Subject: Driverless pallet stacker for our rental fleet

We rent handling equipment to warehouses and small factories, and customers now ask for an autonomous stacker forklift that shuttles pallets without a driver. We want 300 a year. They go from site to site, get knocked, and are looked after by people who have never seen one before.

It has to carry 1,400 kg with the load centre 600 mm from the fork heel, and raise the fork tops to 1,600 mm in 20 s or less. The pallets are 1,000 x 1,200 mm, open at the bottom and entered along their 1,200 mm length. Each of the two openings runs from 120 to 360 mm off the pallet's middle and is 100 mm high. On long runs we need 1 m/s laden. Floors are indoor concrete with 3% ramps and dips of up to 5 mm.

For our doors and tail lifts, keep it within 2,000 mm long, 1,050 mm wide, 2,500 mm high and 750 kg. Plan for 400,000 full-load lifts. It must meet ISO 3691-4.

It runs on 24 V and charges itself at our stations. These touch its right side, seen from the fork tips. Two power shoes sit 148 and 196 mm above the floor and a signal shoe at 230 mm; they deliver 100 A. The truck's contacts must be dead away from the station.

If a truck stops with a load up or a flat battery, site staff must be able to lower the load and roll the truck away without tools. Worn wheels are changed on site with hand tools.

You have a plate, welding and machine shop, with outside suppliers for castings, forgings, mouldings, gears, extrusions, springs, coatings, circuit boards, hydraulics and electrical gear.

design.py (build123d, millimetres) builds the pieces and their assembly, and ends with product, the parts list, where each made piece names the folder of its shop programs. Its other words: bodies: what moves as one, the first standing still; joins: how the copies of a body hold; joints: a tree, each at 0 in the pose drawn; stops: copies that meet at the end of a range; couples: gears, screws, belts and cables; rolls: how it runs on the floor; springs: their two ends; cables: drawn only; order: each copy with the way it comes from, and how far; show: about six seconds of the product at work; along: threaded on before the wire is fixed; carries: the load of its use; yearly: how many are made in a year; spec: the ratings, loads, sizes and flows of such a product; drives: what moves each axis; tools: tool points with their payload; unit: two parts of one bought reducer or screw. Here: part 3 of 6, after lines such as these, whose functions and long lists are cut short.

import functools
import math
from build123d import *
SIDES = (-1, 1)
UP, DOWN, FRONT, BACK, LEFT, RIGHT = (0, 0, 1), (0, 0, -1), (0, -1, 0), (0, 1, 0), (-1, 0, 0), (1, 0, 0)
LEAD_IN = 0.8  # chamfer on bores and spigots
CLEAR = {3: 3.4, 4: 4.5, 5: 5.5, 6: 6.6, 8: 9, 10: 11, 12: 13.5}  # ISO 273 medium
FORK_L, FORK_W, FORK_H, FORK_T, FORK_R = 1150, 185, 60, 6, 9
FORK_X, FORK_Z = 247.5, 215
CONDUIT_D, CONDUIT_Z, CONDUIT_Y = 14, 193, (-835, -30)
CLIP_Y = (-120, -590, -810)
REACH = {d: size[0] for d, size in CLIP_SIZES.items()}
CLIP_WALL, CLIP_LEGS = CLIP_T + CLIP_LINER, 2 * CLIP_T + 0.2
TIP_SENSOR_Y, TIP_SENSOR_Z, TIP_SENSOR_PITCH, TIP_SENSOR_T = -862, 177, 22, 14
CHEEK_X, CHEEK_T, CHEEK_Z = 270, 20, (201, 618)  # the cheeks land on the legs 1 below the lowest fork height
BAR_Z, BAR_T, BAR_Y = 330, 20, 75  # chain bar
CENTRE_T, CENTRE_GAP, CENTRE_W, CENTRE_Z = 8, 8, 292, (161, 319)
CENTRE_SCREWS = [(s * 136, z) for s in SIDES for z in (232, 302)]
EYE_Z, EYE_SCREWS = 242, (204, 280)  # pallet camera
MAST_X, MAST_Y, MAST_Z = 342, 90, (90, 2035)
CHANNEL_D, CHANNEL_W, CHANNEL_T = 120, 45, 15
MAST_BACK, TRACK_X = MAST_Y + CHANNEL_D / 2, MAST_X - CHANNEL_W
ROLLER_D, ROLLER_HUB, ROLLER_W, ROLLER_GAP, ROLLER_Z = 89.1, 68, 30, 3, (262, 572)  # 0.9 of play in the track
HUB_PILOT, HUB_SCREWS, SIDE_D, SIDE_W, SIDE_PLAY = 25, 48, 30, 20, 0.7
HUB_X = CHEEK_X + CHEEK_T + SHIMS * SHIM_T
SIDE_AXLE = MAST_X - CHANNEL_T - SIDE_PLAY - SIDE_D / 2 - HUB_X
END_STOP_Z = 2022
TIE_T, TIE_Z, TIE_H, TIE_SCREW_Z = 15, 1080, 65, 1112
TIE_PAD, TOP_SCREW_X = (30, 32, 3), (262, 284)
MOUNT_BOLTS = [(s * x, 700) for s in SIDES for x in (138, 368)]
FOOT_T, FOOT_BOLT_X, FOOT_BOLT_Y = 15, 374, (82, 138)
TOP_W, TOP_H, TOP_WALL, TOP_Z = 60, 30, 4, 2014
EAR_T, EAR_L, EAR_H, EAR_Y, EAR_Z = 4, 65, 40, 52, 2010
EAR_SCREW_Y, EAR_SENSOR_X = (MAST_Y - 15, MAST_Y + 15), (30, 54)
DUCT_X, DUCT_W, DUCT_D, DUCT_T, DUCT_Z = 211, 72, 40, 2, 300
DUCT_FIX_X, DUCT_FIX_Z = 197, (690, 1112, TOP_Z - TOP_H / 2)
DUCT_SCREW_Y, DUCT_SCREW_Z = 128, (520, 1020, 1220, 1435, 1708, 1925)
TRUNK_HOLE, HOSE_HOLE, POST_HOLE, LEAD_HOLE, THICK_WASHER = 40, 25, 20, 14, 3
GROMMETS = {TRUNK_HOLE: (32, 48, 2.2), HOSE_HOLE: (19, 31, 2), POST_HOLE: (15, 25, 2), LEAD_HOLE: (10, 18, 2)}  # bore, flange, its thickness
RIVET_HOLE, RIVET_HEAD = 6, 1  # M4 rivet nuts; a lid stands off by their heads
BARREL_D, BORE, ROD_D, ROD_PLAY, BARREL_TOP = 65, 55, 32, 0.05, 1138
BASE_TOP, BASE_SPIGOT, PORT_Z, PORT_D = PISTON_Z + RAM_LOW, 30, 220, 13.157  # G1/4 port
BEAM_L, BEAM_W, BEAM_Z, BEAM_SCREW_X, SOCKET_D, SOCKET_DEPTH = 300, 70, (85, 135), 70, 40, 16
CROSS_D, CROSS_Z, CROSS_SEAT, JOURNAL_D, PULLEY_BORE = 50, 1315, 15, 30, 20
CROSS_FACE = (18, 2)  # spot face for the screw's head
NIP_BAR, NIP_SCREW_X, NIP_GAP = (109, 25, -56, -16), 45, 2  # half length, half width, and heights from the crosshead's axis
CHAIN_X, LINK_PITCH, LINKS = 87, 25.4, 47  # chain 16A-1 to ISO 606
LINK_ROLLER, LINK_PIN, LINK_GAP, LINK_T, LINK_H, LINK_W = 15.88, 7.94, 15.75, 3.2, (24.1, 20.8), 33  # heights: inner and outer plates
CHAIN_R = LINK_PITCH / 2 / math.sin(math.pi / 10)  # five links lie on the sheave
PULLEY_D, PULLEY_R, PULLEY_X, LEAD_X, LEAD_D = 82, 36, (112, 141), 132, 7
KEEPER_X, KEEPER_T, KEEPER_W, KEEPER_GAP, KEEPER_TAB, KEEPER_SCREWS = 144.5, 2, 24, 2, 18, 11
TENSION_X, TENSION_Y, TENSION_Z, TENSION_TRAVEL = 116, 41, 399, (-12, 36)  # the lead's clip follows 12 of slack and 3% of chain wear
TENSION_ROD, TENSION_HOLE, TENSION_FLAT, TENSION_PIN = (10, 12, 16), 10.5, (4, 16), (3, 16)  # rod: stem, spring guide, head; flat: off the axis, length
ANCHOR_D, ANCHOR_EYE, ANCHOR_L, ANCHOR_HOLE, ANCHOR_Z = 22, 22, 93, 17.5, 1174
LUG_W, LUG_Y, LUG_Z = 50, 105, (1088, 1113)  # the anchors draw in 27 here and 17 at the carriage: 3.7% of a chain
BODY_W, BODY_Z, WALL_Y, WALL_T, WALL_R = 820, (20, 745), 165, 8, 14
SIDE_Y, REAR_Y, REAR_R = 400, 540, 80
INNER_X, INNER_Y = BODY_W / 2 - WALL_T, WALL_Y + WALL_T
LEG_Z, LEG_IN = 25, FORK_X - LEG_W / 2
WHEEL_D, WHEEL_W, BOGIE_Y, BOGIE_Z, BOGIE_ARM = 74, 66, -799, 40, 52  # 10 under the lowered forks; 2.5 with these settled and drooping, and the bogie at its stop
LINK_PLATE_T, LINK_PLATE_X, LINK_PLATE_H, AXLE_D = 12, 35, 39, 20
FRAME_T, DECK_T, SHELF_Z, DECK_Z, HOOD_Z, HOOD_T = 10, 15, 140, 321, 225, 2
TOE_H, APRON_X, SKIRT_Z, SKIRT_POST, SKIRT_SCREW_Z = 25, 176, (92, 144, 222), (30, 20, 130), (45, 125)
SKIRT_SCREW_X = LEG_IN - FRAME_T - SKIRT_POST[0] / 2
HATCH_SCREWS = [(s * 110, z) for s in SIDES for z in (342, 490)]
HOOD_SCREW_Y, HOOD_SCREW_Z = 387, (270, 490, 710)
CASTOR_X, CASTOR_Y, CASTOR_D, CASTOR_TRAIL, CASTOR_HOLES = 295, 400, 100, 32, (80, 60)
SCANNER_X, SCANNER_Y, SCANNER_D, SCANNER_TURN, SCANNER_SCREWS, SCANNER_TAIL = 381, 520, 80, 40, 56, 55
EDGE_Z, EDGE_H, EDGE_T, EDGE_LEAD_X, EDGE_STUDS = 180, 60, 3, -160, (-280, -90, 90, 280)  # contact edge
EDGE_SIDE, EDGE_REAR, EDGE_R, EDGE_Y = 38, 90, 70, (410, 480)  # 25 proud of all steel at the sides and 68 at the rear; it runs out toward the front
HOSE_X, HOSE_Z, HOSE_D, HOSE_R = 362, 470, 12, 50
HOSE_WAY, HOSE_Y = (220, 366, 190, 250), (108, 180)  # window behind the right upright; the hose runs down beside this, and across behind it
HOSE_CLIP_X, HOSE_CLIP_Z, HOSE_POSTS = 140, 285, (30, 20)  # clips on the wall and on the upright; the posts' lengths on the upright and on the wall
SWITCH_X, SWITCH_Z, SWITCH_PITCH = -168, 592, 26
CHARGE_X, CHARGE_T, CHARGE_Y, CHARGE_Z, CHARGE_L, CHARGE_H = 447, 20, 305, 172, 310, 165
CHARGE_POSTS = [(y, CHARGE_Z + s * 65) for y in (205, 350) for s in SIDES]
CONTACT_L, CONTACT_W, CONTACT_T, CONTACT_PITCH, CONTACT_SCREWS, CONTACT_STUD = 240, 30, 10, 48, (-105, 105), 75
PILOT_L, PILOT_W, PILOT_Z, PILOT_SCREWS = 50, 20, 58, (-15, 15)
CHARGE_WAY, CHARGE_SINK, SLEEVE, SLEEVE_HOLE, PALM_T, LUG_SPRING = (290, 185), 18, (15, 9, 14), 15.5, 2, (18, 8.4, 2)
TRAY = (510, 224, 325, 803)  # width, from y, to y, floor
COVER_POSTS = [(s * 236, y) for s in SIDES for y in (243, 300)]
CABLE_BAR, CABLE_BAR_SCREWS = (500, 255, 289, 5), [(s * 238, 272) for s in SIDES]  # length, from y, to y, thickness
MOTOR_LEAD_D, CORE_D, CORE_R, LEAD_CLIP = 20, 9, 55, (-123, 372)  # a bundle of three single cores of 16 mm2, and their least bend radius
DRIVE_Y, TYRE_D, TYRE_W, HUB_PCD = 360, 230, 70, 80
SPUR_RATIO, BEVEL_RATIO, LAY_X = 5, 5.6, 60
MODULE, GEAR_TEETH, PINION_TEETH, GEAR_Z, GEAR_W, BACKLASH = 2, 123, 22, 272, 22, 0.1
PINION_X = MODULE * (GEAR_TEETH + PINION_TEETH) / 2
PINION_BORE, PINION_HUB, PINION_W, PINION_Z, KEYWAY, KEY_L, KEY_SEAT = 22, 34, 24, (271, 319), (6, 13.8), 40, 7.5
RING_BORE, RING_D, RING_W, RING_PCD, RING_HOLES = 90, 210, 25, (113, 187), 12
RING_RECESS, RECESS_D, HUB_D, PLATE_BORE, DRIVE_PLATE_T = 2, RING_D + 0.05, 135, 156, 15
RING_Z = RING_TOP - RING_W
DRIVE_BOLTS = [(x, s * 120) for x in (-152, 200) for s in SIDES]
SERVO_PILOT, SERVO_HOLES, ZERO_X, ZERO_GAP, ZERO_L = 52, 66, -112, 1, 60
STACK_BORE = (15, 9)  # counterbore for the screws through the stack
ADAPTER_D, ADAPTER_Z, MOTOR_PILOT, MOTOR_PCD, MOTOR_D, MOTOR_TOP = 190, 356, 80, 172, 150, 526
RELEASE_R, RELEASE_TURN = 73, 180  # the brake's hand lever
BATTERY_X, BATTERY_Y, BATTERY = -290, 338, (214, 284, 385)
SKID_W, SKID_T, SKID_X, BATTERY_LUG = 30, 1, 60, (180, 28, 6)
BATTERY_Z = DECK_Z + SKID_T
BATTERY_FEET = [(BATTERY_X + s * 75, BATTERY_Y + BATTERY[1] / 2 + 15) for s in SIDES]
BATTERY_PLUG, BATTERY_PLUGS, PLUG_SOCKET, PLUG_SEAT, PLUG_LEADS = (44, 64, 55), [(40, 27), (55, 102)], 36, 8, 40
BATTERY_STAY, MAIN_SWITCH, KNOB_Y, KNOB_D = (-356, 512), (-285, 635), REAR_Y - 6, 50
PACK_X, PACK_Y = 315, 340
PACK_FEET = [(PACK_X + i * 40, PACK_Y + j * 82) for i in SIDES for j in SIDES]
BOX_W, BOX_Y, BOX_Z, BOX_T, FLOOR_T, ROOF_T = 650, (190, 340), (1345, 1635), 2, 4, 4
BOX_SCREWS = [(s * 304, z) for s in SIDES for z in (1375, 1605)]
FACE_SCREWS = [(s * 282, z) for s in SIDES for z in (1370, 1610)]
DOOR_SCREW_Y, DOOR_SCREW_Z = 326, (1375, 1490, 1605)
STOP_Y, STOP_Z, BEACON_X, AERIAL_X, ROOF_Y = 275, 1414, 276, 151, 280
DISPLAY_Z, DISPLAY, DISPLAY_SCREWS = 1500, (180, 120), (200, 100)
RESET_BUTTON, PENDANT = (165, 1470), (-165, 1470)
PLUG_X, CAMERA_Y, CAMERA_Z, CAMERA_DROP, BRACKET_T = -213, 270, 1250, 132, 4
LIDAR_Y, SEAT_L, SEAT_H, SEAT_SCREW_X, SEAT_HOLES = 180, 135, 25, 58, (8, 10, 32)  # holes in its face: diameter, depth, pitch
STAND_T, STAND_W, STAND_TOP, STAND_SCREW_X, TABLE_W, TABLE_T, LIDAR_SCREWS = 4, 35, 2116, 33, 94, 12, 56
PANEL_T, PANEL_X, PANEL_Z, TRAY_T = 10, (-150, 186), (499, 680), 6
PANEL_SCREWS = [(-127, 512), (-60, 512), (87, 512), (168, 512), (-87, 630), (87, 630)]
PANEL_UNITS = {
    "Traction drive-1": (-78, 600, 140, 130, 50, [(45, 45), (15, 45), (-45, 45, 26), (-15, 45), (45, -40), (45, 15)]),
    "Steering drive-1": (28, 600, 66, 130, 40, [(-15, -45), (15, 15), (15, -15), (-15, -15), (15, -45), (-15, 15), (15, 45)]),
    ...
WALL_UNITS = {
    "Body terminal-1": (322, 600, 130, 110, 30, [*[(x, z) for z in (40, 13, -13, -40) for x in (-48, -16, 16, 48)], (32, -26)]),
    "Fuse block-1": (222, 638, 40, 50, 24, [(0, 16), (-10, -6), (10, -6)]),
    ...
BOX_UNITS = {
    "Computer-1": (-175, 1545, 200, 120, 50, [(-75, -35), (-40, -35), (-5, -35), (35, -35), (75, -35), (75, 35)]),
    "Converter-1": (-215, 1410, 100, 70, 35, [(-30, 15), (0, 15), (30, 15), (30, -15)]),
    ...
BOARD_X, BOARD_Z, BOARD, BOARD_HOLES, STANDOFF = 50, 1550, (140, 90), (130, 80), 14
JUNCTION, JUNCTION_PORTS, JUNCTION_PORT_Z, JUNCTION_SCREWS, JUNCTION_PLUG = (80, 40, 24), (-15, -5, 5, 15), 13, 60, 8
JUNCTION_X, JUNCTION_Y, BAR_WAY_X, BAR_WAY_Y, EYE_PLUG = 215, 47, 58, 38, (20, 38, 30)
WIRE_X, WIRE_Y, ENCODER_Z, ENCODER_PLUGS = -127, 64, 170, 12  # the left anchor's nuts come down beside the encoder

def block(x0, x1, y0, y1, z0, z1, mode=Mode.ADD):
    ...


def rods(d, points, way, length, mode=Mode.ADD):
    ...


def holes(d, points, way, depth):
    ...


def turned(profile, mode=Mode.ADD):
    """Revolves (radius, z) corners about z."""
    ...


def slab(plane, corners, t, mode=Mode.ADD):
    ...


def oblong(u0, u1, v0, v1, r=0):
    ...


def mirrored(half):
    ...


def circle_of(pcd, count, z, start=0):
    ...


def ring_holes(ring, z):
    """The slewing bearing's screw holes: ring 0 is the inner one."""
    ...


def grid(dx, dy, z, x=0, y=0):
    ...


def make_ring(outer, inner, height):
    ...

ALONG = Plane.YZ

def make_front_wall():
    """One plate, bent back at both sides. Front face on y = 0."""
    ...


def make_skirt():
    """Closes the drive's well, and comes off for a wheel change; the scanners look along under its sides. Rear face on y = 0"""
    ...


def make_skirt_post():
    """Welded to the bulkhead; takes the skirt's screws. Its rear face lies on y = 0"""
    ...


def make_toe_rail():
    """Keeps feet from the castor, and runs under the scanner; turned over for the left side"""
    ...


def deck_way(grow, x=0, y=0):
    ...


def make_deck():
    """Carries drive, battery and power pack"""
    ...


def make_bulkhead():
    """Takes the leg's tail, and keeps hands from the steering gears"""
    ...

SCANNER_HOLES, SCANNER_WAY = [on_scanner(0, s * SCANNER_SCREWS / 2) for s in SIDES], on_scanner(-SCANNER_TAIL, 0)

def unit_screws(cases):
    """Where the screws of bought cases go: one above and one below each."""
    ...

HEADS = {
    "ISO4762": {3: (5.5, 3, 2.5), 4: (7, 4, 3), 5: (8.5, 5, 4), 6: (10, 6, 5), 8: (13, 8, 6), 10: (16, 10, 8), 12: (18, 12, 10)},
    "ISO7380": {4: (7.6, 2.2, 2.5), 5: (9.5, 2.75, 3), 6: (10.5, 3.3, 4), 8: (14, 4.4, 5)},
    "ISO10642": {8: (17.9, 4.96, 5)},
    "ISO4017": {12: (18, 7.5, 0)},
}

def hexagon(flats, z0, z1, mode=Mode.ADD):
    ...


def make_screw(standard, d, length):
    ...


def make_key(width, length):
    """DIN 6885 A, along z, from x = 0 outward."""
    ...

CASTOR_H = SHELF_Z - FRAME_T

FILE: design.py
def make_roller_hub():
    """Hub of a combined bearing: its face bears on the cheek at z = 0, and the side roller lies in its end."""
    r, pilot, top = ROLLER_HUB / 2, (HUB_PILOT - 0.02) / 2, ROLLER_GAP + ROLLER_W - 1
    with BuildPart() as hub:
        turned([(0, 2 - CHEEK_T), (pilot - 1, 2 - CHEEK_T), (pilot, 3 - CHEEK_T), (pilot, 0), (r, 0), (r, top), (0, top)])
        block(-SIDE_W / 2 - 0.1, SIDE_W / 2 + 0.1, -SIDE_D / 2 - 0.5, SIDE_D / 2 + 0.5, SIDE_AXLE - SIDE_D / 2 - 0.5, top, Mode.SUBTRACT)
        rods(12, [(-SIDE_W, 0, SIDE_AXLE)], RIGHT, 2 * SIDE_W)
        holes(10, [(0, s * HUB_SCREWS / 2, 0) for s in SIDES], UP, 20)
    return hub.part


def make_castor_wheel():
    half = [(6.1, 21.8), (12, 21.8), (12, 12), (38, 12), (38, 19), (CASTOR_D / 2 - 4, 19), (CASTOR_D / 2, 15)]
    with BuildPart() as wheel:
        turned([*half, *[(x, -z) for x, z in reversed(half)]])
    return wheel.part


def make_drive_wheel():
    """Polyurethane on an iron rim, about z; its web bears on the gearbox's flange."""
    r, w = TYRE_D / 2, TYRE_W / 2
    with BuildPart() as wheel:
        turned([(22.5, 10), (80, 10), (84, -w), (r - 6, -w), (r, 6 - w), (r, w - 6), (r - 6, w), (84, w), (82, 22), (22.5, 22)])
        holes(CLEAR[10], circle_of(HUB_PCD, 5, 10), UP, 12)
    return wheel.part


AXLE_Z, SPUR_Z = TYRE_D / 2, (241, 254)


def make_gearbox_case():
    """Heights as on the truck. A spur stage lies in the head, the lay shaft in the neck, the bevel stage in the drum."""
    with BuildPart() as case:
        rods(150, [(38, 0, AXLE_Z)], RIGHT, 72)
        slab(Plane.XY.offset(AXLE_Z), oblong(38, 96, -38, 38, 12), 125)
        rods(146, [(0, 0, 236)], UP, GEAR_Z - 236)
        rods(120, [(LAY_X, 0, 236)], UP, GEAR_Z - 238)
        rods(RING_BORE - 0.04, [(0, 0, GEAR_Z)], UP, RING_Z + 8 - GEAR_Z)
        holes(132, [(46, 0, AXLE_Z)], RIGHT, 46)
        holes(40.1, [(38, 0, AXLE_Z)], RIGHT, 65)
        holes(25.1, [(LAY_X, 0, AXLE_Z + 60)], UP, SPUR_Z[1] + 1 - AXLE_Z - 60)
        holes(104, [(LAY_X, 0, SPUR_Z[0] - 0.2)], UP, SPUR_Z[1] - SPUR_Z[0] + 0.4)
        holes(24, [(0, 0, SPUR_Z[0] - 0.2)], UP, GEAR_Z - SPUR_Z[0] + 0.2)
        holes(30.1, [(0, 0, GEAR_Z)], UP, 40)
        holes(8, ring_holes(0, GEAR_Z), DOWN, 16.5)
    return case.part


def make_gearbox_input():
    """Helical pinion, drawn as its pitch cylinder, with a keyed bore for the motor."""
    with BuildPart() as shaft:
        turned([(0, SPUR_Z[0]), (9.9, SPUR_Z[0]), (9.9, GEAR_Z + 0.2), (15, GEAR_Z + 0.2), (15, 335), (9.5, 335), (9.5, 301.8), (0, 301.8)])
        block(0, 12.3, -3, 3, 301.8, 335, Mode.SUBTRACT)
    return shaft.part


def make_gearbox_lay_shaft():
    """Helical wheel and bevel pinion, drawn as their pitch bodies."""
    with BuildPart() as shaft:
        turned([(0, AXLE_Z + 44), (7.8, AXLE_Z + 44), (11, AXLE_Z + 62), (12.5, AXLE_Z + 62), (12.5, SPUR_Z[0]), (49.9, SPUR_Z[0]), (49.9, SPUR_Z[1]), (12.5, SPUR_Z[1]), (12.5, SPUR_Z[1] + 0.8), (0, SPUR_Z[1] + 0.8)])
    return shaft.part


def make_gearbox_output():
    """Wheel flange, shaft and crown wheel, about z."""
    with BuildPart() as shaft:
        turned([(0, 12), (21.7, 12), (22.48, 12.8), (22.48, 22), (55, 22), (55, 37.5), (20, 37.5), (20, LAY_X + 14), (44, LAY_X + 14), (44, LAY_X + 8.2), (61, LAY_X + 11.2), (61, 86), (20, 86), (20, 102.8), (0, 102.8)])
        holes(10, circle_of(HUB_PCD, 5, 22), UP, 15.5)
    return shaft.part


RACE_R, RACE_V = 73.5, 6.5


def make_slewing_outer():
    """Counterbored from below."""
    p, c = RACE_R + 0.25, RING_W / 2
    with BuildPart() as ring:
        turned([(p, 0), (RING_D / 2, 0), (RING_D / 2, RING_W - 0.5), (RING_D / 2 - 0.5, RING_W), (p, RING_W), (p, c + RACE_V), (p + RACE_V, c), (p, c - RACE_V)])
        holes(CLEAR[8], ring_holes(1, 0), UP, RING_W)
        holes(14, ring_holes(1, 0), UP, 8.6)
    return ring.part


def make_slewing_inner():
    """The row of crossed rollers is drawn as one ridge."""
    p, c = RACE_R - 0.25, RING_W / 2
    with BuildPart() as ring:
        turned([(RING_BORE / 2, 0), (p, 0), (p, c - RACE_V), (RACE_R, c - RACE_V), (RACE_R + RACE_V, c), (RACE_R, c + RACE_V), (p, c + RACE_V), (p, RING_W), (RING_BORE / 2, RING_W)])
        holes(CLEAR[8], ring_holes(0, 0), UP, RING_W)
    return ring.part


MOTOR_SOCKETS = [(0, 66, MOTOR_TOP + 32), *[(s * 14, -12, MOTOR_TOP + 78) for s in SIDES]]  # phases; brake and encoder; safety encoder


def make_motor_stator():
    r, pilot, z = MOTOR_D / 2, (MOTOR_PILOT - 0.04) / 2, ADAPTER_Z
    fins = [p for k in range(9) for p in ((r - 6, z + 26 + 14 * k), (r, z + 26 + 14 * k), (r, z + 32 + 14 * k), (r - 6, z + 32 + 14 * k))]
    with BuildPart() as stator:
        turned([(10.05, z - 4), (pilot, z - 4), (pilot, z), (ADAPTER_D / 2, z), (ADAPTER_D / 2, z + 10), (r - 6, z + 10), *fins, (r - 6, MOTOR_TOP - 16), (r, MOTOR_TOP - 16), (r, MOTOR_TOP), (10.05, MOTOR_TOP), (10.05, MOTOR_TOP - 20), (44.5, MOTOR_TOP - 20), (44.5, z + 20), (10.05, z + 20)])
        holes(CLEAR[8], circle_of(MOTOR_PCD, 4, z, 45), UP, 10)
        block(-20, 20, 53, 79, MOTOR_TOP, MOTOR_SOCKETS[0][2])
    return stator.part


def make_motor_rotor():
    z = ADAPTER_Z
    with BuildPart() as rotor:
        turned([(0, 302), (8.7, 302), (9.49, 302.8), (9.49, z - 8), (10, z - 8), (10, z + 20.2), (16, z + 20.2), (16, z + 30), (44, z + 30), (44, MOTOR_TOP - 30), (16, MOTOR_TOP - 30), (16, MOTOR_TOP - 20.2), (10, MOTOR_TOP - 20.2), (10, MOTOR_TOP), (7, MOTOR_TOP), (7, MOTOR_TOP + 55), (0, MOTOR_TOP + 55)])
        add(Pos(6, 0, 318) * make_key(6, 25), mode=Mode.SUBTRACT)
    return rotor.part


def make_brake_body():
    """Coil, springs and armature, on three sleeves; the lever lifts the armature by hand, and latches."""
    with BuildPart() as brake:
        turned([(16, 7.2), (51.5, 7.2), (51.5, 13), (49, 13), (49, 14), (51.5, 14), (51.5, 43), (16, 43)])
        rods(9, circle_of(90, 3, 0), UP, 8)
        with Locations(Rot(0, 0, RELEASE_TURN)):
            block(50, RELEASE_R + 6, -6, 6, 20, 26)
            rods(10, [(RELEASE_R, 0, 26)], UP, 35)
            rods(18, [(RELEASE_R, 0, 61)], UP, 20)
    return brake.part


def make_brake_disc():
    with BuildPart() as disc:
        turned([(7, 0.1), (38.5, 0.1), (38.5, 7.1), (15, 7.1), (15, 20), (7, 20)])
    return disc.part


def make_motor_encoder():
    with BuildPart() as encoder:
        turned([(7.1, 0), (29, 0), (29, 23), (26, 26), (0, 26), (0, 14), (7.1, 14)])
        rods(14, [(x, y, 26) for x, y, _ in MOTOR_SOCKETS[1:]], UP, 9)
    return encoder.part


SERVO_SOCKETS, SERVO_TOP = [(x, -39, 195) for x in (-18, 0, 18)], 212  # phases, encoder, safety encoder; the top carries the hand knob


def make_servo_case():
    """Planetary gearbox, motor and both encoders; its flange lies on z = 0."""
    pilot = (SERVO_PILOT - 0.05) / 2
    with BuildPart() as case:
        slab(Plane.XY, oblong(-40, 40, -40, 40, 6), 10)
        turned([(0, 0), (0, -5), (pilot - LEAD_IN, -5), (pilot, LEAD_IN - 5), (pilot, 0)])
        rods(68, [(0, 0, 10)], UP, 75)
        slab(Plane.XY.offset(85), oblong(-30, 30, -30, 30, 10), 100)
        rods(56, [(0, 0, 185)], UP, SERVO_TOP - 185)
        block(-26, 26, -49, -25, 150, 185)
        holes(10.1, [(0, 0, SERVO_TOP)], DOWN, 20)
        holes(16.2, [(0, 0, SERVO_TOP - 15.9)], DOWN, 4.2)
        rods(14, SERVO_SOCKETS, DOWN, 10)
        holes(25.1, [(0, 0, -5)], UP, 20)
        holes(50, [(0, 0, 15)], UP, 14.4)
        holes(CLEAR[6], grid(SERVO_HOLES, SERVO_HOLES, 0), UP, 10)
    return case.part


def make_steer_knob():
    """On the motor's shaft, above the case at z = 0; steers by hand when there is no power. A fingertip spins it by its hollow."""
    with BuildPart() as knob:
        turned([(0, -20), (8, -20), (8, -16), (5, -16), (5, 0), (25, 0), (25, 14.5), (23.5, 16), (0, 16)])
        holes(14, [(15, 0, 16)], DOWN, 5)
    return knob.part


SERVO_Z = DECK_Z + DRIVE_PLATE_T
PINION_KEY = Pos(KEY_SEAT, 0, sum(PINION_Z) / 2 - SERVO_Z)


def make_servo_output():
    """Planet carrier and keyed shaft."""
    r, shoulder, end = (PINION_BORE - 0.02) / 2, PINION_Z[1] - SERVO_Z, PINION_Z[0] + 0.5 - SERVO_Z
    with BuildPart() as shaft:
        turned([(0, end), (r - 0.5, end), (r, end + 0.5), (r, shoulder), (12.5, shoulder), (12.5, 15.2), (24, 15.2), (24, 29.2), (0, 29.2)])
        add(PINION_KEY * make_key(KEYWAY[0], KEY_L), mode=Mode.SUBTRACT)
        holes(8, [(0, 0, end)], UP, 19)
    return shaft.part


def make_barrel_switch(d, length):
    """Threaded all along: its gap is set, and a nut locks it. Its face lies on z = 0."""
    with BuildPart() as switch:
        rods(d, [(0, 0, 0)], UP, length)
    return switch.part


def make_case(x, z, w, h, d, sockets):
    """A bought unit on a base with two lugs; its sockets face +z."""
    with BuildPart() as case:
        slab(Plane.XY, oblong(-w / 2, w / 2, -h / 2 - 13, h / 2 + 13, 3), 3)
        slab(Plane.XY, oblong(-w / 2, w / 2, -h / 2, h / 2, 4), d)
        holes(CLEAR[4], [(0, s * (h / 2 + 7), 0) for s in SIDES], UP, 3)
        for u, v, *large in sockets:
            rods(max([14, *large]), [(-u, v, d)], UP, 10)
    return case.part


BATTERY_BOSS = (BATTERY_STAY[0] - BATTERY_X, INNER_Y - BATTERY_Y, BATTERY_STAY[1] - BATTERY_Z)


def make_battery():
    """Steel case on two plastic skids, with two lifting eyes, two sockets, and at the rear a handle, a foot and the main switch's housing."""
    (w, d, h), (lug_w, lug_l, lug_t) = BATTERY, BATTERY_LUG
    with BuildPart() as battery:
        slab(Plane.XY, oblong(-w / 2, w / 2, -d / 2, d / 2, 12), h)
        rods(PLUG_SOCKET, [(*p, h) for p in BATTERY_PLUGS], UP, PLUG_SEAT)
        rods(20, [BATTERY_BOSS], BACK, 30)
        holes(6, [BATTERY_BOSS], BACK, 14)
        block(38, 102, INNER_Y + 3 - BATTERY_Y, -d / 2, 300, 316)  # charge gauge
        switch = Plane((MAIN_SWITCH[0] - BATTERY_X, KNOB_Y - BATTERY_Y, MAIN_SWITCH[1] - BATTERY_Z), RIGHT, FRONT)
        slab(switch, oblong(-34, 34, -34, 34, 8), KNOB_Y - BATTERY_Y - d / 2)
        holes(20.1, [switch.origin], FRONT, 20)
        holes(26.2, [switch.offset(15.9).origin], FRONT, 4.2)
        slab(Plane.XY.offset(-SKID_T), oblong(-lug_w / 2, lug_w / 2, d / 2 - 1, d / 2 + lug_l, 4), lug_t)
        holes(CLEAR[8], [(x - BATTERY_X, y - BATTERY_Y, -SKID_T) for x, y in BATTERY_FEET], UP, lug_t)
        slab(Plane.XY.offset(120), [(-60, d / 2), (60, d / 2), (60, d / 2 + 48, 18), (-60, d / 2 + 48, 18)], 12)
        slab(Plane.XY.offset(120), oblong(-48, 48, d / 2, d / 2 + 36, 6), 12, Mode.SUBTRACT)
        for s in SIDES:
            block(s * SKID_X - SKID_W / 2, s * SKID_X + SKID_W / 2, 4 - d / 2, d / 2, -SKID_T, 0)
            slab(ALONG.offset(-4), [(s * 110 - 22, h), (s * 110 + 22, h), (s * 110 + 22, h + 28, 14), (s * 110 - 22, h + 28, 14)], 8)
            holes(18, [(-4, s * 110, h + 11)], RIGHT, 8)
    return battery.part


def make_main_switch():
    """The knob, on its housing at z = 0. It stands through the hood, and takes a padlock."""
    with BuildPart() as knob:
        turned([(0, -20), (13, -20), (13, -16), (10, -16), (10, 0), (KNOB_D / 2, 0), (KNOB_D / 2, 10), (0, 10)])
        slab(Plane.XY.offset(10), oblong(-6, 6, -23, 23, 5), 16)
        holes(7, [(-6, 12, 18)], RIGHT, 12)
    return knob.part


def make_battery_plug():
    """Pushed over its socket, whose top lies on z = 0, and pulled off by its handle; the leads leave toward +x."""
    w, d, h = BATTERY_PLUG
    with BuildPart() as plug:
        slab(Plane.XY.offset(-PLUG_SEAT), oblong(-w / 2, w / 2, -d / 2, d / 2, 5), h + PLUG_SEAT)
        holes(PLUG_SOCKET, [(0, 0, 0)], DOWN, PLUG_SEAT)
        slab(ALONG.offset(-5), [(-d / 2, h), (d / 2, h), (d / 2, h + 26, 10), (-d / 2, h + 26, 10)], 10)
        slab(ALONG.offset(-5), oblong(7 - d / 2, d / 2 - 7, h, h + 19, 4), 10, Mode.SUBTRACT)
    return plug.part


PACK_SOCKETS = [(-20, 25, 382), (20, 25, 382), (-15, -98, 150), (19, -96, 150)]  # plus, minus, valve coil and motor relay, pressure sensor


def make_power_pack():
    """From below: tank, valve block with gear pump, motor with its relay."""
    port = (HOSE_X - PACK_X, -70, HOSE_Z - DECK_Z)
    with BuildPart() as pack:
        slab(Plane.XY, oblong(-55, 55, -94, 94, 8), 4)
        holes(CLEAR[8], [(x - PACK_X, y - PACK_Y, 0) for x, y in PACK_FEET], UP, 4)
        slab(Plane.XY, oblong(-83, 83, -70, 70, 18), 120)
        block(-66, 66, -62, 62, 120, 180)
        rods(20, [port], BACK, 10)
        rods(34, [(-15, -62, 150)], FRONT, 26)
        rods(12, PACK_SOCKETS[2:], BACK, 12)
        rods(19, [(PACK_SOCKETS[3][0], -62, 150)], FRONT, 24)
        rods(26, [(0, 62, 150)], BACK, 22)
        rods(16, [(-66, 42, 160)], LEFT, 16)  # hand lowering valve
        rods(32, [(-82, 42, 160)], LEFT, 14)
        turned([(0, 180), (50, 180), (57, 190), (57, 360), (52, 370), (0, 370)])
        rods(44, [(0, 72, 260)], UP, 70)
        rods(16, PACK_SOCKETS[:2], DOWN, 12)
    return pack.part


def make_burst_valve():
    """Banjo with a G1/4 stud along -z; the hose leaves at +x."""
    with BuildPart() as valve:
        rods(PORT_D, [(0, 0, 0)], DOWN, 12)
        rods(22, [(0, 0, 0)], UP, 24)
        hexagon(19, 24, 31)
        rods(14, [(0, 0, 13)], RIGHT, 28)
        holes(6, [(0, 0, -12)], UP, 28)
        holes(6, [(0, 0, 13)], RIGHT, 28)
    return valve.part


def make_u_cup():
    """Drawn free: its lips press on the groove's floor and on the bore."""
    with BuildPart() as seal:
        turned([(BORE / 2 + x, z) for x, z in ((-5.5, 0), (-3.5, 0), (-2.5, 3.5), (-1.5, 0), (0.5, 0), (-0.2, 7), (-5, 7))])
    return seal.part


def make_breather():
    """Sintered bronze filter on an M5 stud."""
    with BuildPart() as breather:
        rods(5, [(0, 0, 0)], DOWN, 5)
        hexagon(8, 0, 4)
        turned([(0, 4), (3.5, 4), (2.5, 9), (0, 9)])
        holes(2.5, [(0, 0, -5)], UP, 11)
    return breather.part


def make_guide_band():
    with BuildPart() as band:
        add(make_ring(BORE - 0.06, BORE - 3, 9.7))
        block(0, BORE, -1, 1, 0, 9.7, Mode.SUBTRACT)
    return band.part

def make_chain_link(outer):
    """From the pin at the origin to the next, along y."""
    inside = LINK_GAP / 2 + (LINK_T + 0.25) * outer
    pins = [(-LINK_W / 2, y, 0) for y in (0, LINK_PITCH)]
    with BuildPart() as link:
        with BuildSketch(ALONG.offset(inside), ALONG.offset(-inside - LINK_T)):
            with Locations((LINK_PITCH / 2, 0)):
                SlotCenterToCenter(LINK_PITCH, LINK_H[outer])
            with Locations(*[(LINK_PITCH / 2, s * (LINK_H[outer] / 2 + 10)) for s in SIDES]):
                Circle(12.5, mode=Mode.SUBTRACT)
        extrude(amount=LINK_T)
        if outer:
            rods(LINK_PIN, pins, RIGHT, LINK_W)
        else:
            rods(LINK_ROLLER, [(-inside, y, 0) for _, y, _ in pins], RIGHT, LINK_GAP)
            holes(LINK_PIN + 0.1, pins, RIGHT, LINK_W)
    return link.part


def make_draw_wire():
    """Its wire leaves the nozzle, on the z axis."""
    y = MAST_Y + 24 - WIRE_Y
    with BuildPart() as encoder:
        block(-25, 25, -8, y + 8, 0, 3)
        block(-25, 25, -8, y - 10, 0, 48)
        rods(10, [(0, 0, 48)], UP, 10)
        rods(10, [(s * ENCODER_PLUGS / 2, y - 10, ENCODER_Z - BEAM_Z[1]) for s in SIDES], BACK, 10)
        holes(CLEAR[4], [(s * 18, y, 0) for s in SIDES], UP, 3)
    return encoder.part


def make_wire_eye():
    with BuildPart() as eye:
        rods(6, [(0, 0, 0)], UP, 10)
        hexagon(10, -5, 0)
    return eye.part


def make_height_switch():
    """Its back lies on y = 0; the head on its stalk senses the chain bar's edge, 4 away."""
    with BuildPart() as switch:
        slab(Plane.XZ, oblong(-21, 21, -16, 16, 4), 20)
        rods(8, [(17, -14, 0)], UP, 44)
        rods(18, [(17, -8, 44)], FRONT, 78)
        holes(CLEAR[4], [(s * SWITCH_PITCH / 2, 0, 0) for s in SIDES], FRONT, 20)
    return switch.part


def make_scanner():
    """Its base lies on z = 0, and it looks toward +x; it scans 57 from the base. Its socket is in the tail."""
    r = SCANNER_D / 2
    with BuildPart() as scanner:
        turned([(0, 0), (r, 0), (r, 38), (r - 10, 42), (r - 6, 72), (r - 6, 80), (0, 80)])
        slab(Plane.XY.offset(5), oblong(-SCANNER_TAIL - 10, 0, -15, 15, 6), 23)
        rods(14, [(-SCANNER_TAIL, 0, 0)], UP, 5)
        holes(5, [(0, s * SCANNER_SCREWS / 2, 0) for s in SIDES], UP, 9)
    return scanner.part


def make_edge_carrier():
    """The contact edge's back, with four studs. It lies round the skirt, whose rear face is y = 0."""
    x, front = BODY_W / 2, EDGE_Y[0] - REAR_Y
    with BuildPart() as carrier:
        slab(Plane.XY.offset(-EDGE_H / 2), mirrored([(x + EDGE_T, EDGE_T, REAR_R + EDGE_T), (x + EDGE_T, front), (x, front), (x, 0, REAR_R)]), EDGE_H)
        rods(6, [(u, 0, 0) for u in EDGE_STUDS], FRONT, 16)
    return carrier.part


def make_contact_edge():
    """A foam cushion. From 0.3 m/s the laden truck needs 5 to switch, 15 to react and 48 to stop; from 0.15 m/s, 25 in all."""
    x, (front, full) = BODY_W / 2, (y - REAR_Y for y in EDGE_Y)
    outside = [(x + EDGE_SIDE, EDGE_REAR, EDGE_R), (x + EDGE_SIDE, full, 40), (x + 8, front)]
    with BuildPart() as edge:
        slab(Plane.XY.offset(-EDGE_H / 2), mirrored([*outside, (x + EDGE_T, front), (x + EDGE_T, EDGE_T, REAR_R + EDGE_T)]), EDGE_H)
    return edge.part


def make_junction_box():
    """Four ports at its inner end, and the socket for the mast's lead behind."""
    (length, width, height), z = JUNCTION, JUNCTION_PORT_Z
    with BuildPart() as box:
        slab(Plane.XY, oblong(-length / 2, length / 2, -width / 2, width / 2, 2), height)
        rods(9, [(2 - length / 2, y, z) for y in JUNCTION_PORTS], LEFT, JUNCTION_PLUG + 2)
        rods(16, [(JUNCTION_SCREWS / 2 - 2, width / 2, z)], BACK, JUNCTION_PLUG)
        holes(CLEAR[4], [(s * JUNCTION_SCREWS / 2, 0, 0) for s in SIDES], UP, height)
    return box.part


def make_tip_sensor():
    with BuildPart() as sensor:
        slab(Plane.XY, oblong(-24, 24, -18, 18, 4), TIP_SENSOR_T)
        holes(CLEAR[4], [(0, s * TIP_SENSOR_PITCH / 2, 0) for s in SIDES], UP, TIP_SENSOR_T)
    return sensor.part


def make_camera(w, h, d, pitch, lens):
    """Its face on z = 0 has two M4 threads; the lenses lie on that face (lens -1) or opposite (1)."""
    with BuildPart() as camera:
        slab(Plane.XY, oblong(-w / 2, w / 2, -h / 2, h / 2, 5), d)
        rods(min(w, h) * 0.45, [(0, s * h / 7, d if lens > 0 else 0) for s in SIDES], (0, 0, lens), 3)
        holes(4, [(0, s * pitch / 2, 0) for s in SIDES], UP, 8)
    return camera.part


def make_pallet_camera():
    """With an angled plug on its back."""
    x, y, z = EYE_PLUG
    with BuildPart() as camera:
        add(make_camera(2 * x, 90, y - 4, EYE_SCREWS[1] - EYE_SCREWS[0], -1))
        block(-x, 12 - x, z - 6, z + 6, y - 4, y + 4)
    return camera.part


def make_lidar_base():
    with BuildPart() as base:
        slab(Plane.XY, oblong(-45, 45, -45, 45, 16), 36)
        turned([(0, 36), (44, 36), (36, 50), (0, 50)])
        rods(14, [(s * 20, -45, 22) for s in SIDES], FRONT, 10)
        holes(5, grid(LIDAR_SCREWS, LIDAR_SCREWS, 0), UP, 10)
    return base.part


def make_lidar_window():
    with BuildPart() as window:
        turned([(0, 0), (26, 0), (29, 42), (0, 42)])
    return window.part


def make_lidar_hat():
    with BuildPart() as hat:
        turned([(0, 0), (31, 0), (31, 8), (28, 10), (0, 10)])
    return hat.part


def make_beacon_base():
    with BuildPart() as base:
        turned([(0, -12), (5, -12), (5, 0), (30, 0), (30, 36), (25.95, 36), (25.85, 41), (0, 41)])
        with PolarLocations(0, 8, 22.5):  # sound slots
            block(27, 31, -7, 7, 13, 18, Mode.SUBTRACT)
    return base.part


def make_beacon_lens():
    with BuildPart() as lens:
        turned([(26, 0), (29, 0), (28, 55), (24, 59), (0, 59), (0, 56), (25, 54)])
    return lens.part


def make_aerial():
    with BuildPart() as aerial:
        turned([(0, -12), (4, -12), (4, 0), (12, 0), (12, 14), (9, 16), (13, 24), (5, 42), (4, 55), (0, 55)])
    return aerial.part


def make_plug():
    """Panel socket with its plug and long boot, hanging along -z."""
    with BuildPart() as plug:
        turned([(0, 10), (4, 10), (4, 0), (13, 0), (13, -30), (10, -34), (10, -55), (7, -60), (5, -120), (0, -120)])
    return plug.part


def make_grommet(hole, t):
    """Grips a wall that lies from z = 0 down to -t."""
    bore, across_flange, lip = GROMMETS[hole]
    with BuildPart() as grommet:
        rods(across_flange, [(0, 0, 0), (0, 0, -t - lip)], UP, lip)
        fillet(grommet.edges(), 0.4 * lip)
        rods(hole, [(0, 0, 0)], DOWN, t)
        holes(bore, [(0, 0, lip)], DOWN, t + 2 * lip)
        fillet(grommet.edges().filter_by(GeomType.CIRCLE).filter_by(lambda e: abs(e.radius - bore / 2) < 0.01), 0.2 * lip)
    return grommet.part


def make_push_in_grommet(hole, t):
    """Its barb goes through a wall that lies from z = 0 down to -t."""
    bore, across_flange, lip = GROMMETS[hole]
    r, out, barb = hole / 2, across_flange / 2, 0.8
    with BuildPart() as grommet:
        turned([(bore / 2, -t - 3), (r - 0.5, -t - 3), (r + barb, -t - 0.8), (r + barb, -t), (r, -t), (r, 0), (out, 0), (out, lip / 2), (out - 1, lip), (bore / 2, lip)])
    return grommet.part


def make_edge_trim():
    """Lines a cable way in the deck."""
    with BuildPart() as trim:
        slab(Plane.XY, deck_way(0), DECK_T)
        for z in (-2, DECK_T):
            slab(Plane.XY.offset(z), deck_way(0.8), 2)
        slab(Plane.XY.offset(-2), deck_way(-2), DECK_T + 4, Mode.SUBTRACT)
    return trim.part


def make_gland():
    r = LEAD_D / 2
    with BuildPart() as gland:
        hexagon(15, 0, 5)
        turned([(r, -12), (6, -12), (6, 5), (7.5, 5), (7.5, 15), (5, 20), (r, 20)])
        holes(LEAD_D, [(0, 0, 0)], UP, 6)
    return gland.part


def make_pendant_socket():
    """With its cap on; the panel's face is z = 0."""
    with BuildPart() as body:
        turned([(0, -15), (8, -15), (8, 0), (10, 0), (10, 4), (7.5, 4), (7.5, 14), (6.5, 15), (0, 15)])
    return body.part


def make_button_body(rise):
    """Collar, threaded neck and contacts of a 22 mm control; the panel's face is z = 0."""
    with BuildPart() as body:
        turned([(0, -47), (10.5, -47), (10.5, -13), (11, -13), (11, 0), (14.75, 0), (14.75, rise), (0, rise)])
    return body.part


def make_stop_head():
    with BuildPart() as head:
        turned([(0, 11), (9, 11), (9, 20), (15, 20), (15, 30), (11, 34), (0, 35)])
    return head.part


def make_display():
    """Its bezel lies on z = 0."""
    w, h = DISPLAY
    with BuildPart() as display:
        slab(Plane.XY, oblong(-w / 2 - 18, w / 2 + 18, -h / 2 - 12, h / 2 + 12, 8), 6)
        slab(Plane.XY.offset(-24), oblong(-w / 2, w / 2, -h / 2, h / 2, 3), 24)
        slab(Plane.XY.offset(5), oblong(-w / 2 + 8, w / 2 - 8, -h / 2 + 8, h / 2 - 8), 1, Mode.SUBTRACT)
        holes(CLEAR[4], grid(*DISPLAY_SCREWS, 0), UP, 6)
    return display.part


def make_reflector():
    with BuildPart() as reflector:
        slab(Plane.XY, oblong(-24, 24, -24, 24, 4), 3)
    return reflector.part


# ---- Places ----


def at(point, way, x=None):
    """Puts a piece's origin on the point, with its z along the way."""
    return Location(Plane(point, x_dir=x, z_dir=way))


def pair(x, t):
    """Left and right places of a plate that is t thick and whose inner face lies at x."""
    return [Pos(-x - t, 0, 0), Pos(x, 0, 0)]


def turned_over(x, z, t):
    """Left and right places of a flat piece whose left copy is the right one upside down."""
    return [Pos(-x, 0, z + t) * Rot(0, 180, 0), Pos(x, 0, z)]


def flipped(x):
    """Left and right places of a piece whose own x points outward from x."""
    return [Pos(s * x, 0, 0) * Rot(0, 90 - 90 * s, 0) for s in SIDES]


def facing_back(x, y, z):
    return at((x, y, z), BACK, LEFT)


def chain_pins(ram):
    """(y, z) of each pin: up from the anchor on the tie, over the sheave, and down to the carriage."""
    start, top = ANCHOR_Z, CROSS_Z + ram

    def on_path(run):
        wrap = min(max((run - top + start) / CHAIN_R, 0), math.pi)
        down = max(run - top + start - math.pi * CHAIN_R, 0)
        return MAST_Y + CHAIN_R * math.cos(wrap), min(start + run, top) + CHAIN_R * math.sin(wrap) - down

    pins, run = [on_path(0)], 0
    for _ in range(LINKS):
        run += LINK_PITCH
        for _ in range(6):  # a link is a chord of the sheave
            run += LINK_PITCH - math.dist(on_path(run), pins[-1])
        pins.append(on_path(run))
    return pins


def chain_headings(ram):
    pins = chain_pins(ram)
    return [math.degrees(math.atan2(b[1] - a[1], b[0] - a[0])) % 360 for a, b in zip(pins, pins[1:])]


PINS, HEADINGS = chain_pins(0), chain_headings(0)
BENDING = range(3, 40)  # the pins that pass over the sheaves
NUT_Z = (LUG_Z[0], BAR_Z - 0.4)
DRIVE = Pos(0, DRIVE_Y, 0)
SERVO = Pos(PINION_X, DRIVE_Y, SERVO_Z)
PINION_TURN = Rot(0, 0, 180 / PINION_TEETH)
CROSSHEAD = at((0, MAST_Y, CROSS_Z), RIGHT, BACK)
WHEEL_AXLE = at((0, DRIVE_Y, AXLE_Z), RIGHT, BACK)
BOGIES = [Pos(s * FORK_X, BOGIE_Y, BOGIE_Z) for s in SIDES]
AXLES = [at((s * FORK_X, BOGIE_Y + k * BOGIE_ARM, WHEEL_D / 2), RIGHT, BACK) for s in SIDES for k in SIDES]
HUBS = [at((s * HUB_X, MAST_Y, z), (s, 0, 0), BACK) for s in SIDES for z in ROLLER_Z]
SHEAVES = [at((s * CHAIN_X, MAST_Y, CROSS_Z), (s, 0, 0), BACK) for s in SIDES]
LINK_PLATES = [b * Pos(s * LINK_PLATE_X, 0, 0) * Rot(0, 0, 90 - 90 * s) for b in BOGIES for s in SIDES]
CASTORS = [Pos(s * CASTOR_X, CASTOR_Y, CASTOR_H) for s in SIDES]
SCANNERS = [at((s * SCANNER_X, SCANNER_Y, CASTOR_H), DOWN, (s * math.cos(math.radians(SCANNER_TURN)), math.sin(math.radians(SCANNER_TURN)), 0)) for s in SIDES]
PLUGS = [Pos(BATTERY_X + x, BATTERY_Y + y, BATTERY_Z + BATTERY[2] + PLUG_SEAT) * Rot(0, 0, 90 * k) for k, (x, y) in enumerate(BATTERY_PLUGS)]  # supply, charging
STUDS = [Vector(CHARGE_X + CHARGE_T - CONTACT_T, CHARGE_Y + CONTACT_STUD, CHARGE_Z + s * CONTACT_PITCH / 2) for s in SIDES]
CHARGE_ENTRIES = [Vector(STUDS[0].X, CHARGE_WAY[0], CHARGE_WAY[1] + 7 * s) for s in SIDES]
LUGS = [at(stud + Vector(LEFT) * SLEEVE[2], LEFT, entry - stud) for stud, entry in zip(STUDS, CHARGE_ENTRIES)]
MOTOR_CLIP = at((*LEAD_CLIP, BODY_Z[1]), DOWN, RIGHT)
RESET = at((RESET_BUTTON[0], BOX_Y[1] + BOX_T, RESET_BUTTON[1]), BACK)
FLANK_X = FORK_X - FORK_W / 2
CLIPS = [at((s * FLANK_X, y, CONDUIT_Z), (-s, 0, 0), DOWN) for s in SIDES for y in CLIP_Y]
TIE_CLIP = at((LEAD_X, MAST_BACK, TIE_SCREW_Z), FRONT, LEFT)
TENSION_CLIP = at((TENSION_X + REACH[LEAD_D], TENSION_Y + TENSION_FLAT[0], TENSION_Z), BACK, LEFT)
HOSE_CLIPS = [at((MAST_X + HOSE_POSTS[0], HOSE_Y[0], HOSE_CLIP_Z), RIGHT, BACK), at((HOSE_CLIP_X, WALL_Y - HOSE_POSTS[1], PORT_Z), FRONT, UP)]
PENDANT_SOCKET = at((PENDANT[0], BOX_Y[1] + BOX_T, PENDANT[1]), BACK)
STOPS = [at((s * BOX_W / 2, STOP_Y, STOP_Z), (s, 0, 0)) for s in SIDES]
PANEL_Y, TRAY_Y = INNER_Y + PANEL_T, BOX_Y[0] + BOX_T + TRAY_T
BOARD_Y = BOX_Y[0] + BOX_T + STANDOFF
LIDAR_Z, STAND_Z = STAND_TOP + TABLE_T, TOP_Z + SEAT_H
ZERO_Z = GEAR_Z + GEAR_W + HEADS["ISO4762"][8][1] + ZERO_GAP
EAR_SENSOR = sum(EAR_SENSOR_X) / 2
UNITS = {name: (unit, y) for cases, y in ((PANEL_UNITS, PANEL_Y), (WALL_UNITS, INNER_Y), (BOX_UNITS, TRAY_Y)) for name, unit in cases.items()}


def units(name):
    """The copies of a bought case, each in its place."""
    found = [found for copy, found in UNITS.items() if copy.startswith(name)]
    return placed(make_case(*found[0][0]), [facing_back(x, y, z) for (x, z, *_), y in found])


def heads(way, points):
    return [(p, way) for p in points]


def on_drive(points):
    return [(x, y + DRIVE_Y, z) for x, y, z in points]


# Each kind of screw: standard, thread, length, and for each copy where its head bears and the way that it faces.
# All screws and nuts, the cylinder's cap and the piston are set with medium threadlocker; wheel, ring, stack and hub screws and the peg are of class 10.9.
SCREWS = {
    "Castor screw": ("ISO4762", 8, 12, heads(DOWN, [p for s in SIDES for p in grid(*CASTOR_HOLES, CASTOR_H - 4, s * CASTOR_X, CASTOR_Y)])),
    "Scanner screw": ("ISO7380", 5, 16, heads(UP, [(s * x, y, SHELF_Z) for s in SIDES for x, y in SCANNER_HOLES])),
    "Skirt screw": ("ISO7380", 8, 25, heads(BACK, [(s * SKIRT_SCREW_X, REAR_Y, z) for s in SIDES for z in SKIRT_SCREW_Z])),
    "Hatch screw": ("ISO7380", 5, 8, heads(BACK, [(x, INNER_Y + 2, z) for x, z in HATCH_SCREWS])),
    "Wall screw": ("ISO7380", 6, 16, heads(FRONT, [(x, WALL_Y, z) for x, z in PANEL_SCREWS])),
    "Stay screw": ("ISO7380", 6, 20, heads(FRONT, [(BATTERY_STAY[0], WALL_Y, BATTERY_STAY[1])])),
    "Panel screw": ("ISO4762", 4, 10, heads(BACK, [(x, PANEL_Y + 3, z) for x, z in unit_screws(PANEL_UNITS)])),
    "Terminal screw": ("ISO4762", 4, 10, heads(BACK, [(x, INNER_Y + 3, z) for x, z in unit_screws(WALL_UNITS)])),
    "Switch screw": ("ISO4762", 4, 25, heads(FRONT, [(SWITCH_X + s * SWITCH_PITCH / 2, WALL_Y - 20, SWITCH_Z) for s in SIDES])),
    "Ring screw": ("ISO4762", 8, 30, heads(DOWN, on_drive(ring_holes(1, RING_Z + 8.6)))),
    "Stack screw": ("ISO4762", 8, 90, heads(UP, on_drive(ring_holes(0, ADAPTER_Z - STACK_BORE[1])))),
    "Motor screw": ("ISO4762", 8, 25, heads(UP, on_drive(circle_of(MOTOR_PCD, 4, ADAPTER_Z + 10, 45)))),
    "Servo screw": ("ISO4762", 6, 20, heads(UP, grid(SERVO_HOLES, SERVO_HOLES, SERVO_Z + 10, PINION_X, DRIVE_Y))),
    "Pinion screw": ("ISO4762", 8, 20, heads(DOWN, [(PINION_X, DRIVE_Y, PINION_Z[0] - 3)])),
    "Steer peg": ("ISO4762", 8, 20, heads(UP, [(ZERO_X, DRIVE_Y, GEAR_Z + GEAR_W)])),
    "Wheel screw": ("ISO4762", 10, 25, heads(LEFT, [(z, DRIVE_Y + x, AXLE_Z + y) for x, y, z in circle_of(HUB_PCD, 5, 10)])),
    "Drive screw": ("ISO4762", 12, 30, heads(UP, on_drive([(*p, SERVO_Z) for p in DRIVE_BOLTS]))),
    "Battery screw": ("ISO4762", 8, 20, heads(UP, [(*p, DECK_Z + BATTERY_LUG[2]) for p in BATTERY_FEET])),
    "Pack screw": ("ISO4762", 8, 16, heads(UP, [(*p, DECK_Z + 4) for p in PACK_FEET])),
    "Charge screw": ("ISO10642", 8, 65, heads(RIGHT, [(CHARGE_X + CHARGE_T, y, z) for y, z in CHARGE_POSTS])),
    "Bar screw": ("ISO4762", 6, 20, heads(LEFT, [(CHARGE_X - THICK_WASHER, CHARGE_Y + y, CHARGE_Z + s * CONTACT_PITCH / 2) for y in CONTACT_SCREWS for s in SIDES])),
    "Pilot screw": ("ISO4762", 6, 20, heads(LEFT, [(CHARGE_X - THICK_WASHER, CHARGE_Y + y, CHARGE_Z + PILOT_Z) for y in PILOT_SCREWS])),
    "Lug screw": ("ISO10642", 8, 40, heads(RIGHT, [(p.X + CONTACT_T, p.Y, p.Z) for p in STUDS])),
    "Cable bar screw": ("ISO7380", 6, 12, heads(UP, [(*p, BODY_Z[1] + CABLE_BAR[3]) for p in CABLE_BAR_SCREWS])),
    "Lead clip screw": ("ISO7380", 5, 8, heads(DOWN, [(LEAD_CLIP[0] + REACH[MOTOR_LEAD_D], LEAD_CLIP[1], BODY_Z[1] - CLIP_LEGS)])),
    "Hood screw": ("ISO7380", 6, 10, [((s * (BODY_W / 2 + HOOD_T), HOOD_SCREW_Y, z), (s, 0, 0)) for s in SIDES for z in HOOD_SCREW_Z]),
    "Cover screw": ("ISO7380", 6, 16, heads(UP, [(*p, TRAY[3] + THICK_WASHER) for p in COVER_POSTS])),
    "Mast bolt": ("ISO4017", 12, 40, heads(FRONT, [(x, MAST_BACK - 2.5, z) for x, z in MOUNT_BOLTS])),
    "Foot screw": ("ISO4762", 12, 40, heads(UP, [(s * FOOT_BOLT_X, y, MAST_Z[0]) for s in SIDES for y in FOOT_BOLT_Y])),
    "End stop screw": ("ISO4762", 10, 16, [((s * (MAST_X - CHANNEL_T - 2), MAST_Y, END_STOP_Z), (-s, 0, 0)) for s in SIDES]),
    "Beam screw": ("ISO4762", 10, 70, heads(UP, [(s * BEAM_SCREW_X, MAST_Y, BEAM_Z[1]) for s in SIDES])),
    "Encoder screw": ("ISO4762", 4, 10, heads(UP, [(WIRE_X + s * 18, MAST_Y + 24, BEAM_Z[1] + 3) for s in SIDES])),
    "Crosshead screw": ("ISO4762", 10, 55, heads(UP, [(0, MAST_Y, CROSS_Z + CROSS_D / 2 - CROSS_FACE[1])])),
    "Tie clip screw": ("ISO7380", 5, 10, heads(FRONT, [(s * (LEAD_X - REACH[LEAD_D]), MAST_BACK - t, TIE_SCREW_Z) for s, t in zip(SIDES, (TIE_PAD[2], CLIP_LEGS))])),
    "Top tie screw": ("ISO7380", 4, 8, heads(FRONT, [(x, MAST_BACK, DUCT_FIX_Z[2]) for x in TOP_SCREW_X])),  # they shut the holes for a spare bracket
    "Keeper screw": ("ISO4762", 4, 10, heads(RIGHT, [(KEEPER_X + KEEPER_T, MAST_Y, CROSS_Z + s * KEEPER_SCREWS / 2) for s in SIDES])),
    "Sheave guard screw": ("ISO4762", 6, 45, heads(DOWN, [(s * NIP_SCREW_X, MAST_Y, CROSS_Z + NIP_BAR[2]) for s in SIDES])),
    "Tension screw": ("ISO7380", 5, 10, heads(BACK, [(TENSION_X, TENSION_Y + TENSION_FLAT[0] + CLIP_LEGS, TENSION_Z)])),
    "Hose clip screw": ("ISO7380", 5, 10, [(tuple((clip * Pos(REACH[HOSE_D], 0, CLIP_LEGS)).position), way) for clip, way in zip(HOSE_CLIPS, (RIGHT, FRONT))]),
    "Hub screw": ("ISO4762", 10, 35, [((s * CHEEK_X, MAST_Y, z + k * HUB_SCREWS / 2), (-s, 0, 0)) for s in SIDES for z in ROLLER_Z for k in SIDES]),
    "Centre screw": ("ISO7380", 6, 20, heads(FRONT, [(x, -CENTRE_GAP - CENTRE_T, z) for x, z in CENTRE_SCREWS])),
    "Eye screw": ("ISO7380", 4, 14, heads(FRONT, [(0, -CENTRE_GAP - CENTRE_T, z) for z in EYE_SCREWS])),
    "Clip screw": ("ISO7380", 5, 8, [((s * (FLANK_X - CLIP_LEGS), y, CONDUIT_Z - REACH[CONDUIT_D]), (-s, 0, 0)) for s in SIDES for y in CLIP_Y]),
    "Tip screw": ("ISO7380", 4, 20, [((s * (FLANK_X - TIP_SENSOR_T), TIP_SENSOR_Y + k * TIP_SENSOR_PITCH / 2, TIP_SENSOR_Z), (-s, 0, 0)) for s in SIDES for k in SIDES]),
    "Junction screw": ("ISO4762", 4, 35, heads(UP, [(JUNCTION_X + s * JUNCTION_SCREWS / 2, JUNCTION_Y, BAR_Z + BAR_T + JUNCTION[2]) for s in SIDES])),
    "Duct screw": ("ISO7380", 4, 8, heads(FRONT, [(DUCT_FIX_X, MAST_BACK - DUCT_T, z) for z in DUCT_FIX_Z])),
    "Lid screw": ("ISO7380", 4, 14, [((DUCT_X + s * DUCT_W / 2, DUCT_SCREW_Y, z), (s, 0, 0)) for s in SIDES for z in DUCT_SCREW_Z]),
    "Ear screw": ("ISO7380", 6, 12, [((s * (MAST_X + EAR_T), y, EAR_Z), (s, 0, 0)) for s in SIDES for y in EAR_SCREW_Y]),
    "Overhead screw": ("ISO7380", 4, 10, heads(FRONT, [(s * (MAST_X + x), EAR_Y, EAR_Z) for s in SIDES for x in EAR_SENSOR_X])),
    "Seat screw": ("ISO4762", 8, 40, heads(UP, [(s * SEAT_SCREW_X, LIDAR_Y, STAND_Z) for s in SIDES])),
    "Stand screw": ("ISO4762", 6, 16, heads(UP, [(s * STAND_SCREW_X, LIDAR_Y, STAND_Z + STAND_T) for s in SIDES])),
    "Lidar screw": ("ISO4762", 5, 20, heads(DOWN, grid(LIDAR_SCREWS, LIDAR_SCREWS, STAND_TOP, 0, LIDAR_Y))),
    "Box screw": ("ISO4762", 6, 16, heads(BACK, [(x, TRAY_Y, z) for x, z in BOX_SCREWS])),
    "Face screw": ("ISO7380", 4, 8, heads(FRONT, [(x, BOX_Y[0], z) for x, z in FACE_SCREWS])),
    "Tray screw": ("ISO4762", 4, 8, heads(BACK, [(x, TRAY_Y + 3, z) for x, z in unit_screws(BOX_UNITS)])),
    "Board screw": ("ISO4762", 3, 6, heads(BACK, [(x, BOARD_Y + 1.6, z) for x, z, _ in grid(*BOARD_HOLES, 0, BOARD_X, BOARD_Z)])),
    "Bracket screw": ("ISO4762", 4, 8, heads(DOWN, [(s * 18, CAMERA_Y - 22, BOX_Z[0] - BRACKET_T) for s in SIDES])),
    "Camera screw": ("ISO7380", 4, 10, heads(FRONT, [(0, CAMERA_Y - BRACKET_T, CAMERA_Z + s * 20) for s in SIDES])),
    "Display screw": ("ISO7380", 4, 12, heads(BACK, [(x, BOX_Y[1] + BOX_T + 6, DISPLAY_Z + z) for x, z, _ in grid(*DISPLAY_SCREWS, 0)])),
    "Door screw": ("ISO7380", 4, 14, [((s * (BOX_W / 2 + RIVET_HEAD + BOX_T), DOOR_SCREW_Y, z), (s, 0, 0)) for s in SIDES for z in DOOR_SCREW_Z]),
}


def screws(name):
    *size, spots = SCREWS[name]
    return [at(p, way) * make_screw(*size) for p, way in spots]


def under(name, depth):
    """Places that deep under the heads of these screws, facing the same way."""
    return [at(Vector(p) - Vector(way) * depth, way) for p, way in SCREWS[name][3]]


def placed(piece, places):
    return [place * piece for place in places]


def link_places(first):
    return [Pos(s * CHAIN_X, *PINS[i]) * Rot(HEADINGS[i], 0, 0) for i in range(first, LINKS, 2) for s in SIDES]


if __name__ == "__main__":
    assembly = Compound(children=[
        Pos(0, WALL_Y, 0) * make_front_wall(),  # Front wall-1
        Pos(0, REAR_Y, 0) * make_skirt(),  # Skirt-1
        *placed(make_skirt_post(), [Pos(s * SKIRT_SCREW_X, REAR_Y - WALL_T, 0) for s in SIDES]),  # Skirt post
        *placed(make_toe_rail(), turned_over(0, BODY_Z[0], TOE_H)),  # Toe rail
        Pos(0, 0, DECK_Z - DECK_T) * make_deck(),  # Deck-1
        *placed(make_bulkhead(), pair(LEG_IN - FRAME_T, FRAME_T)),  # Bulkhead
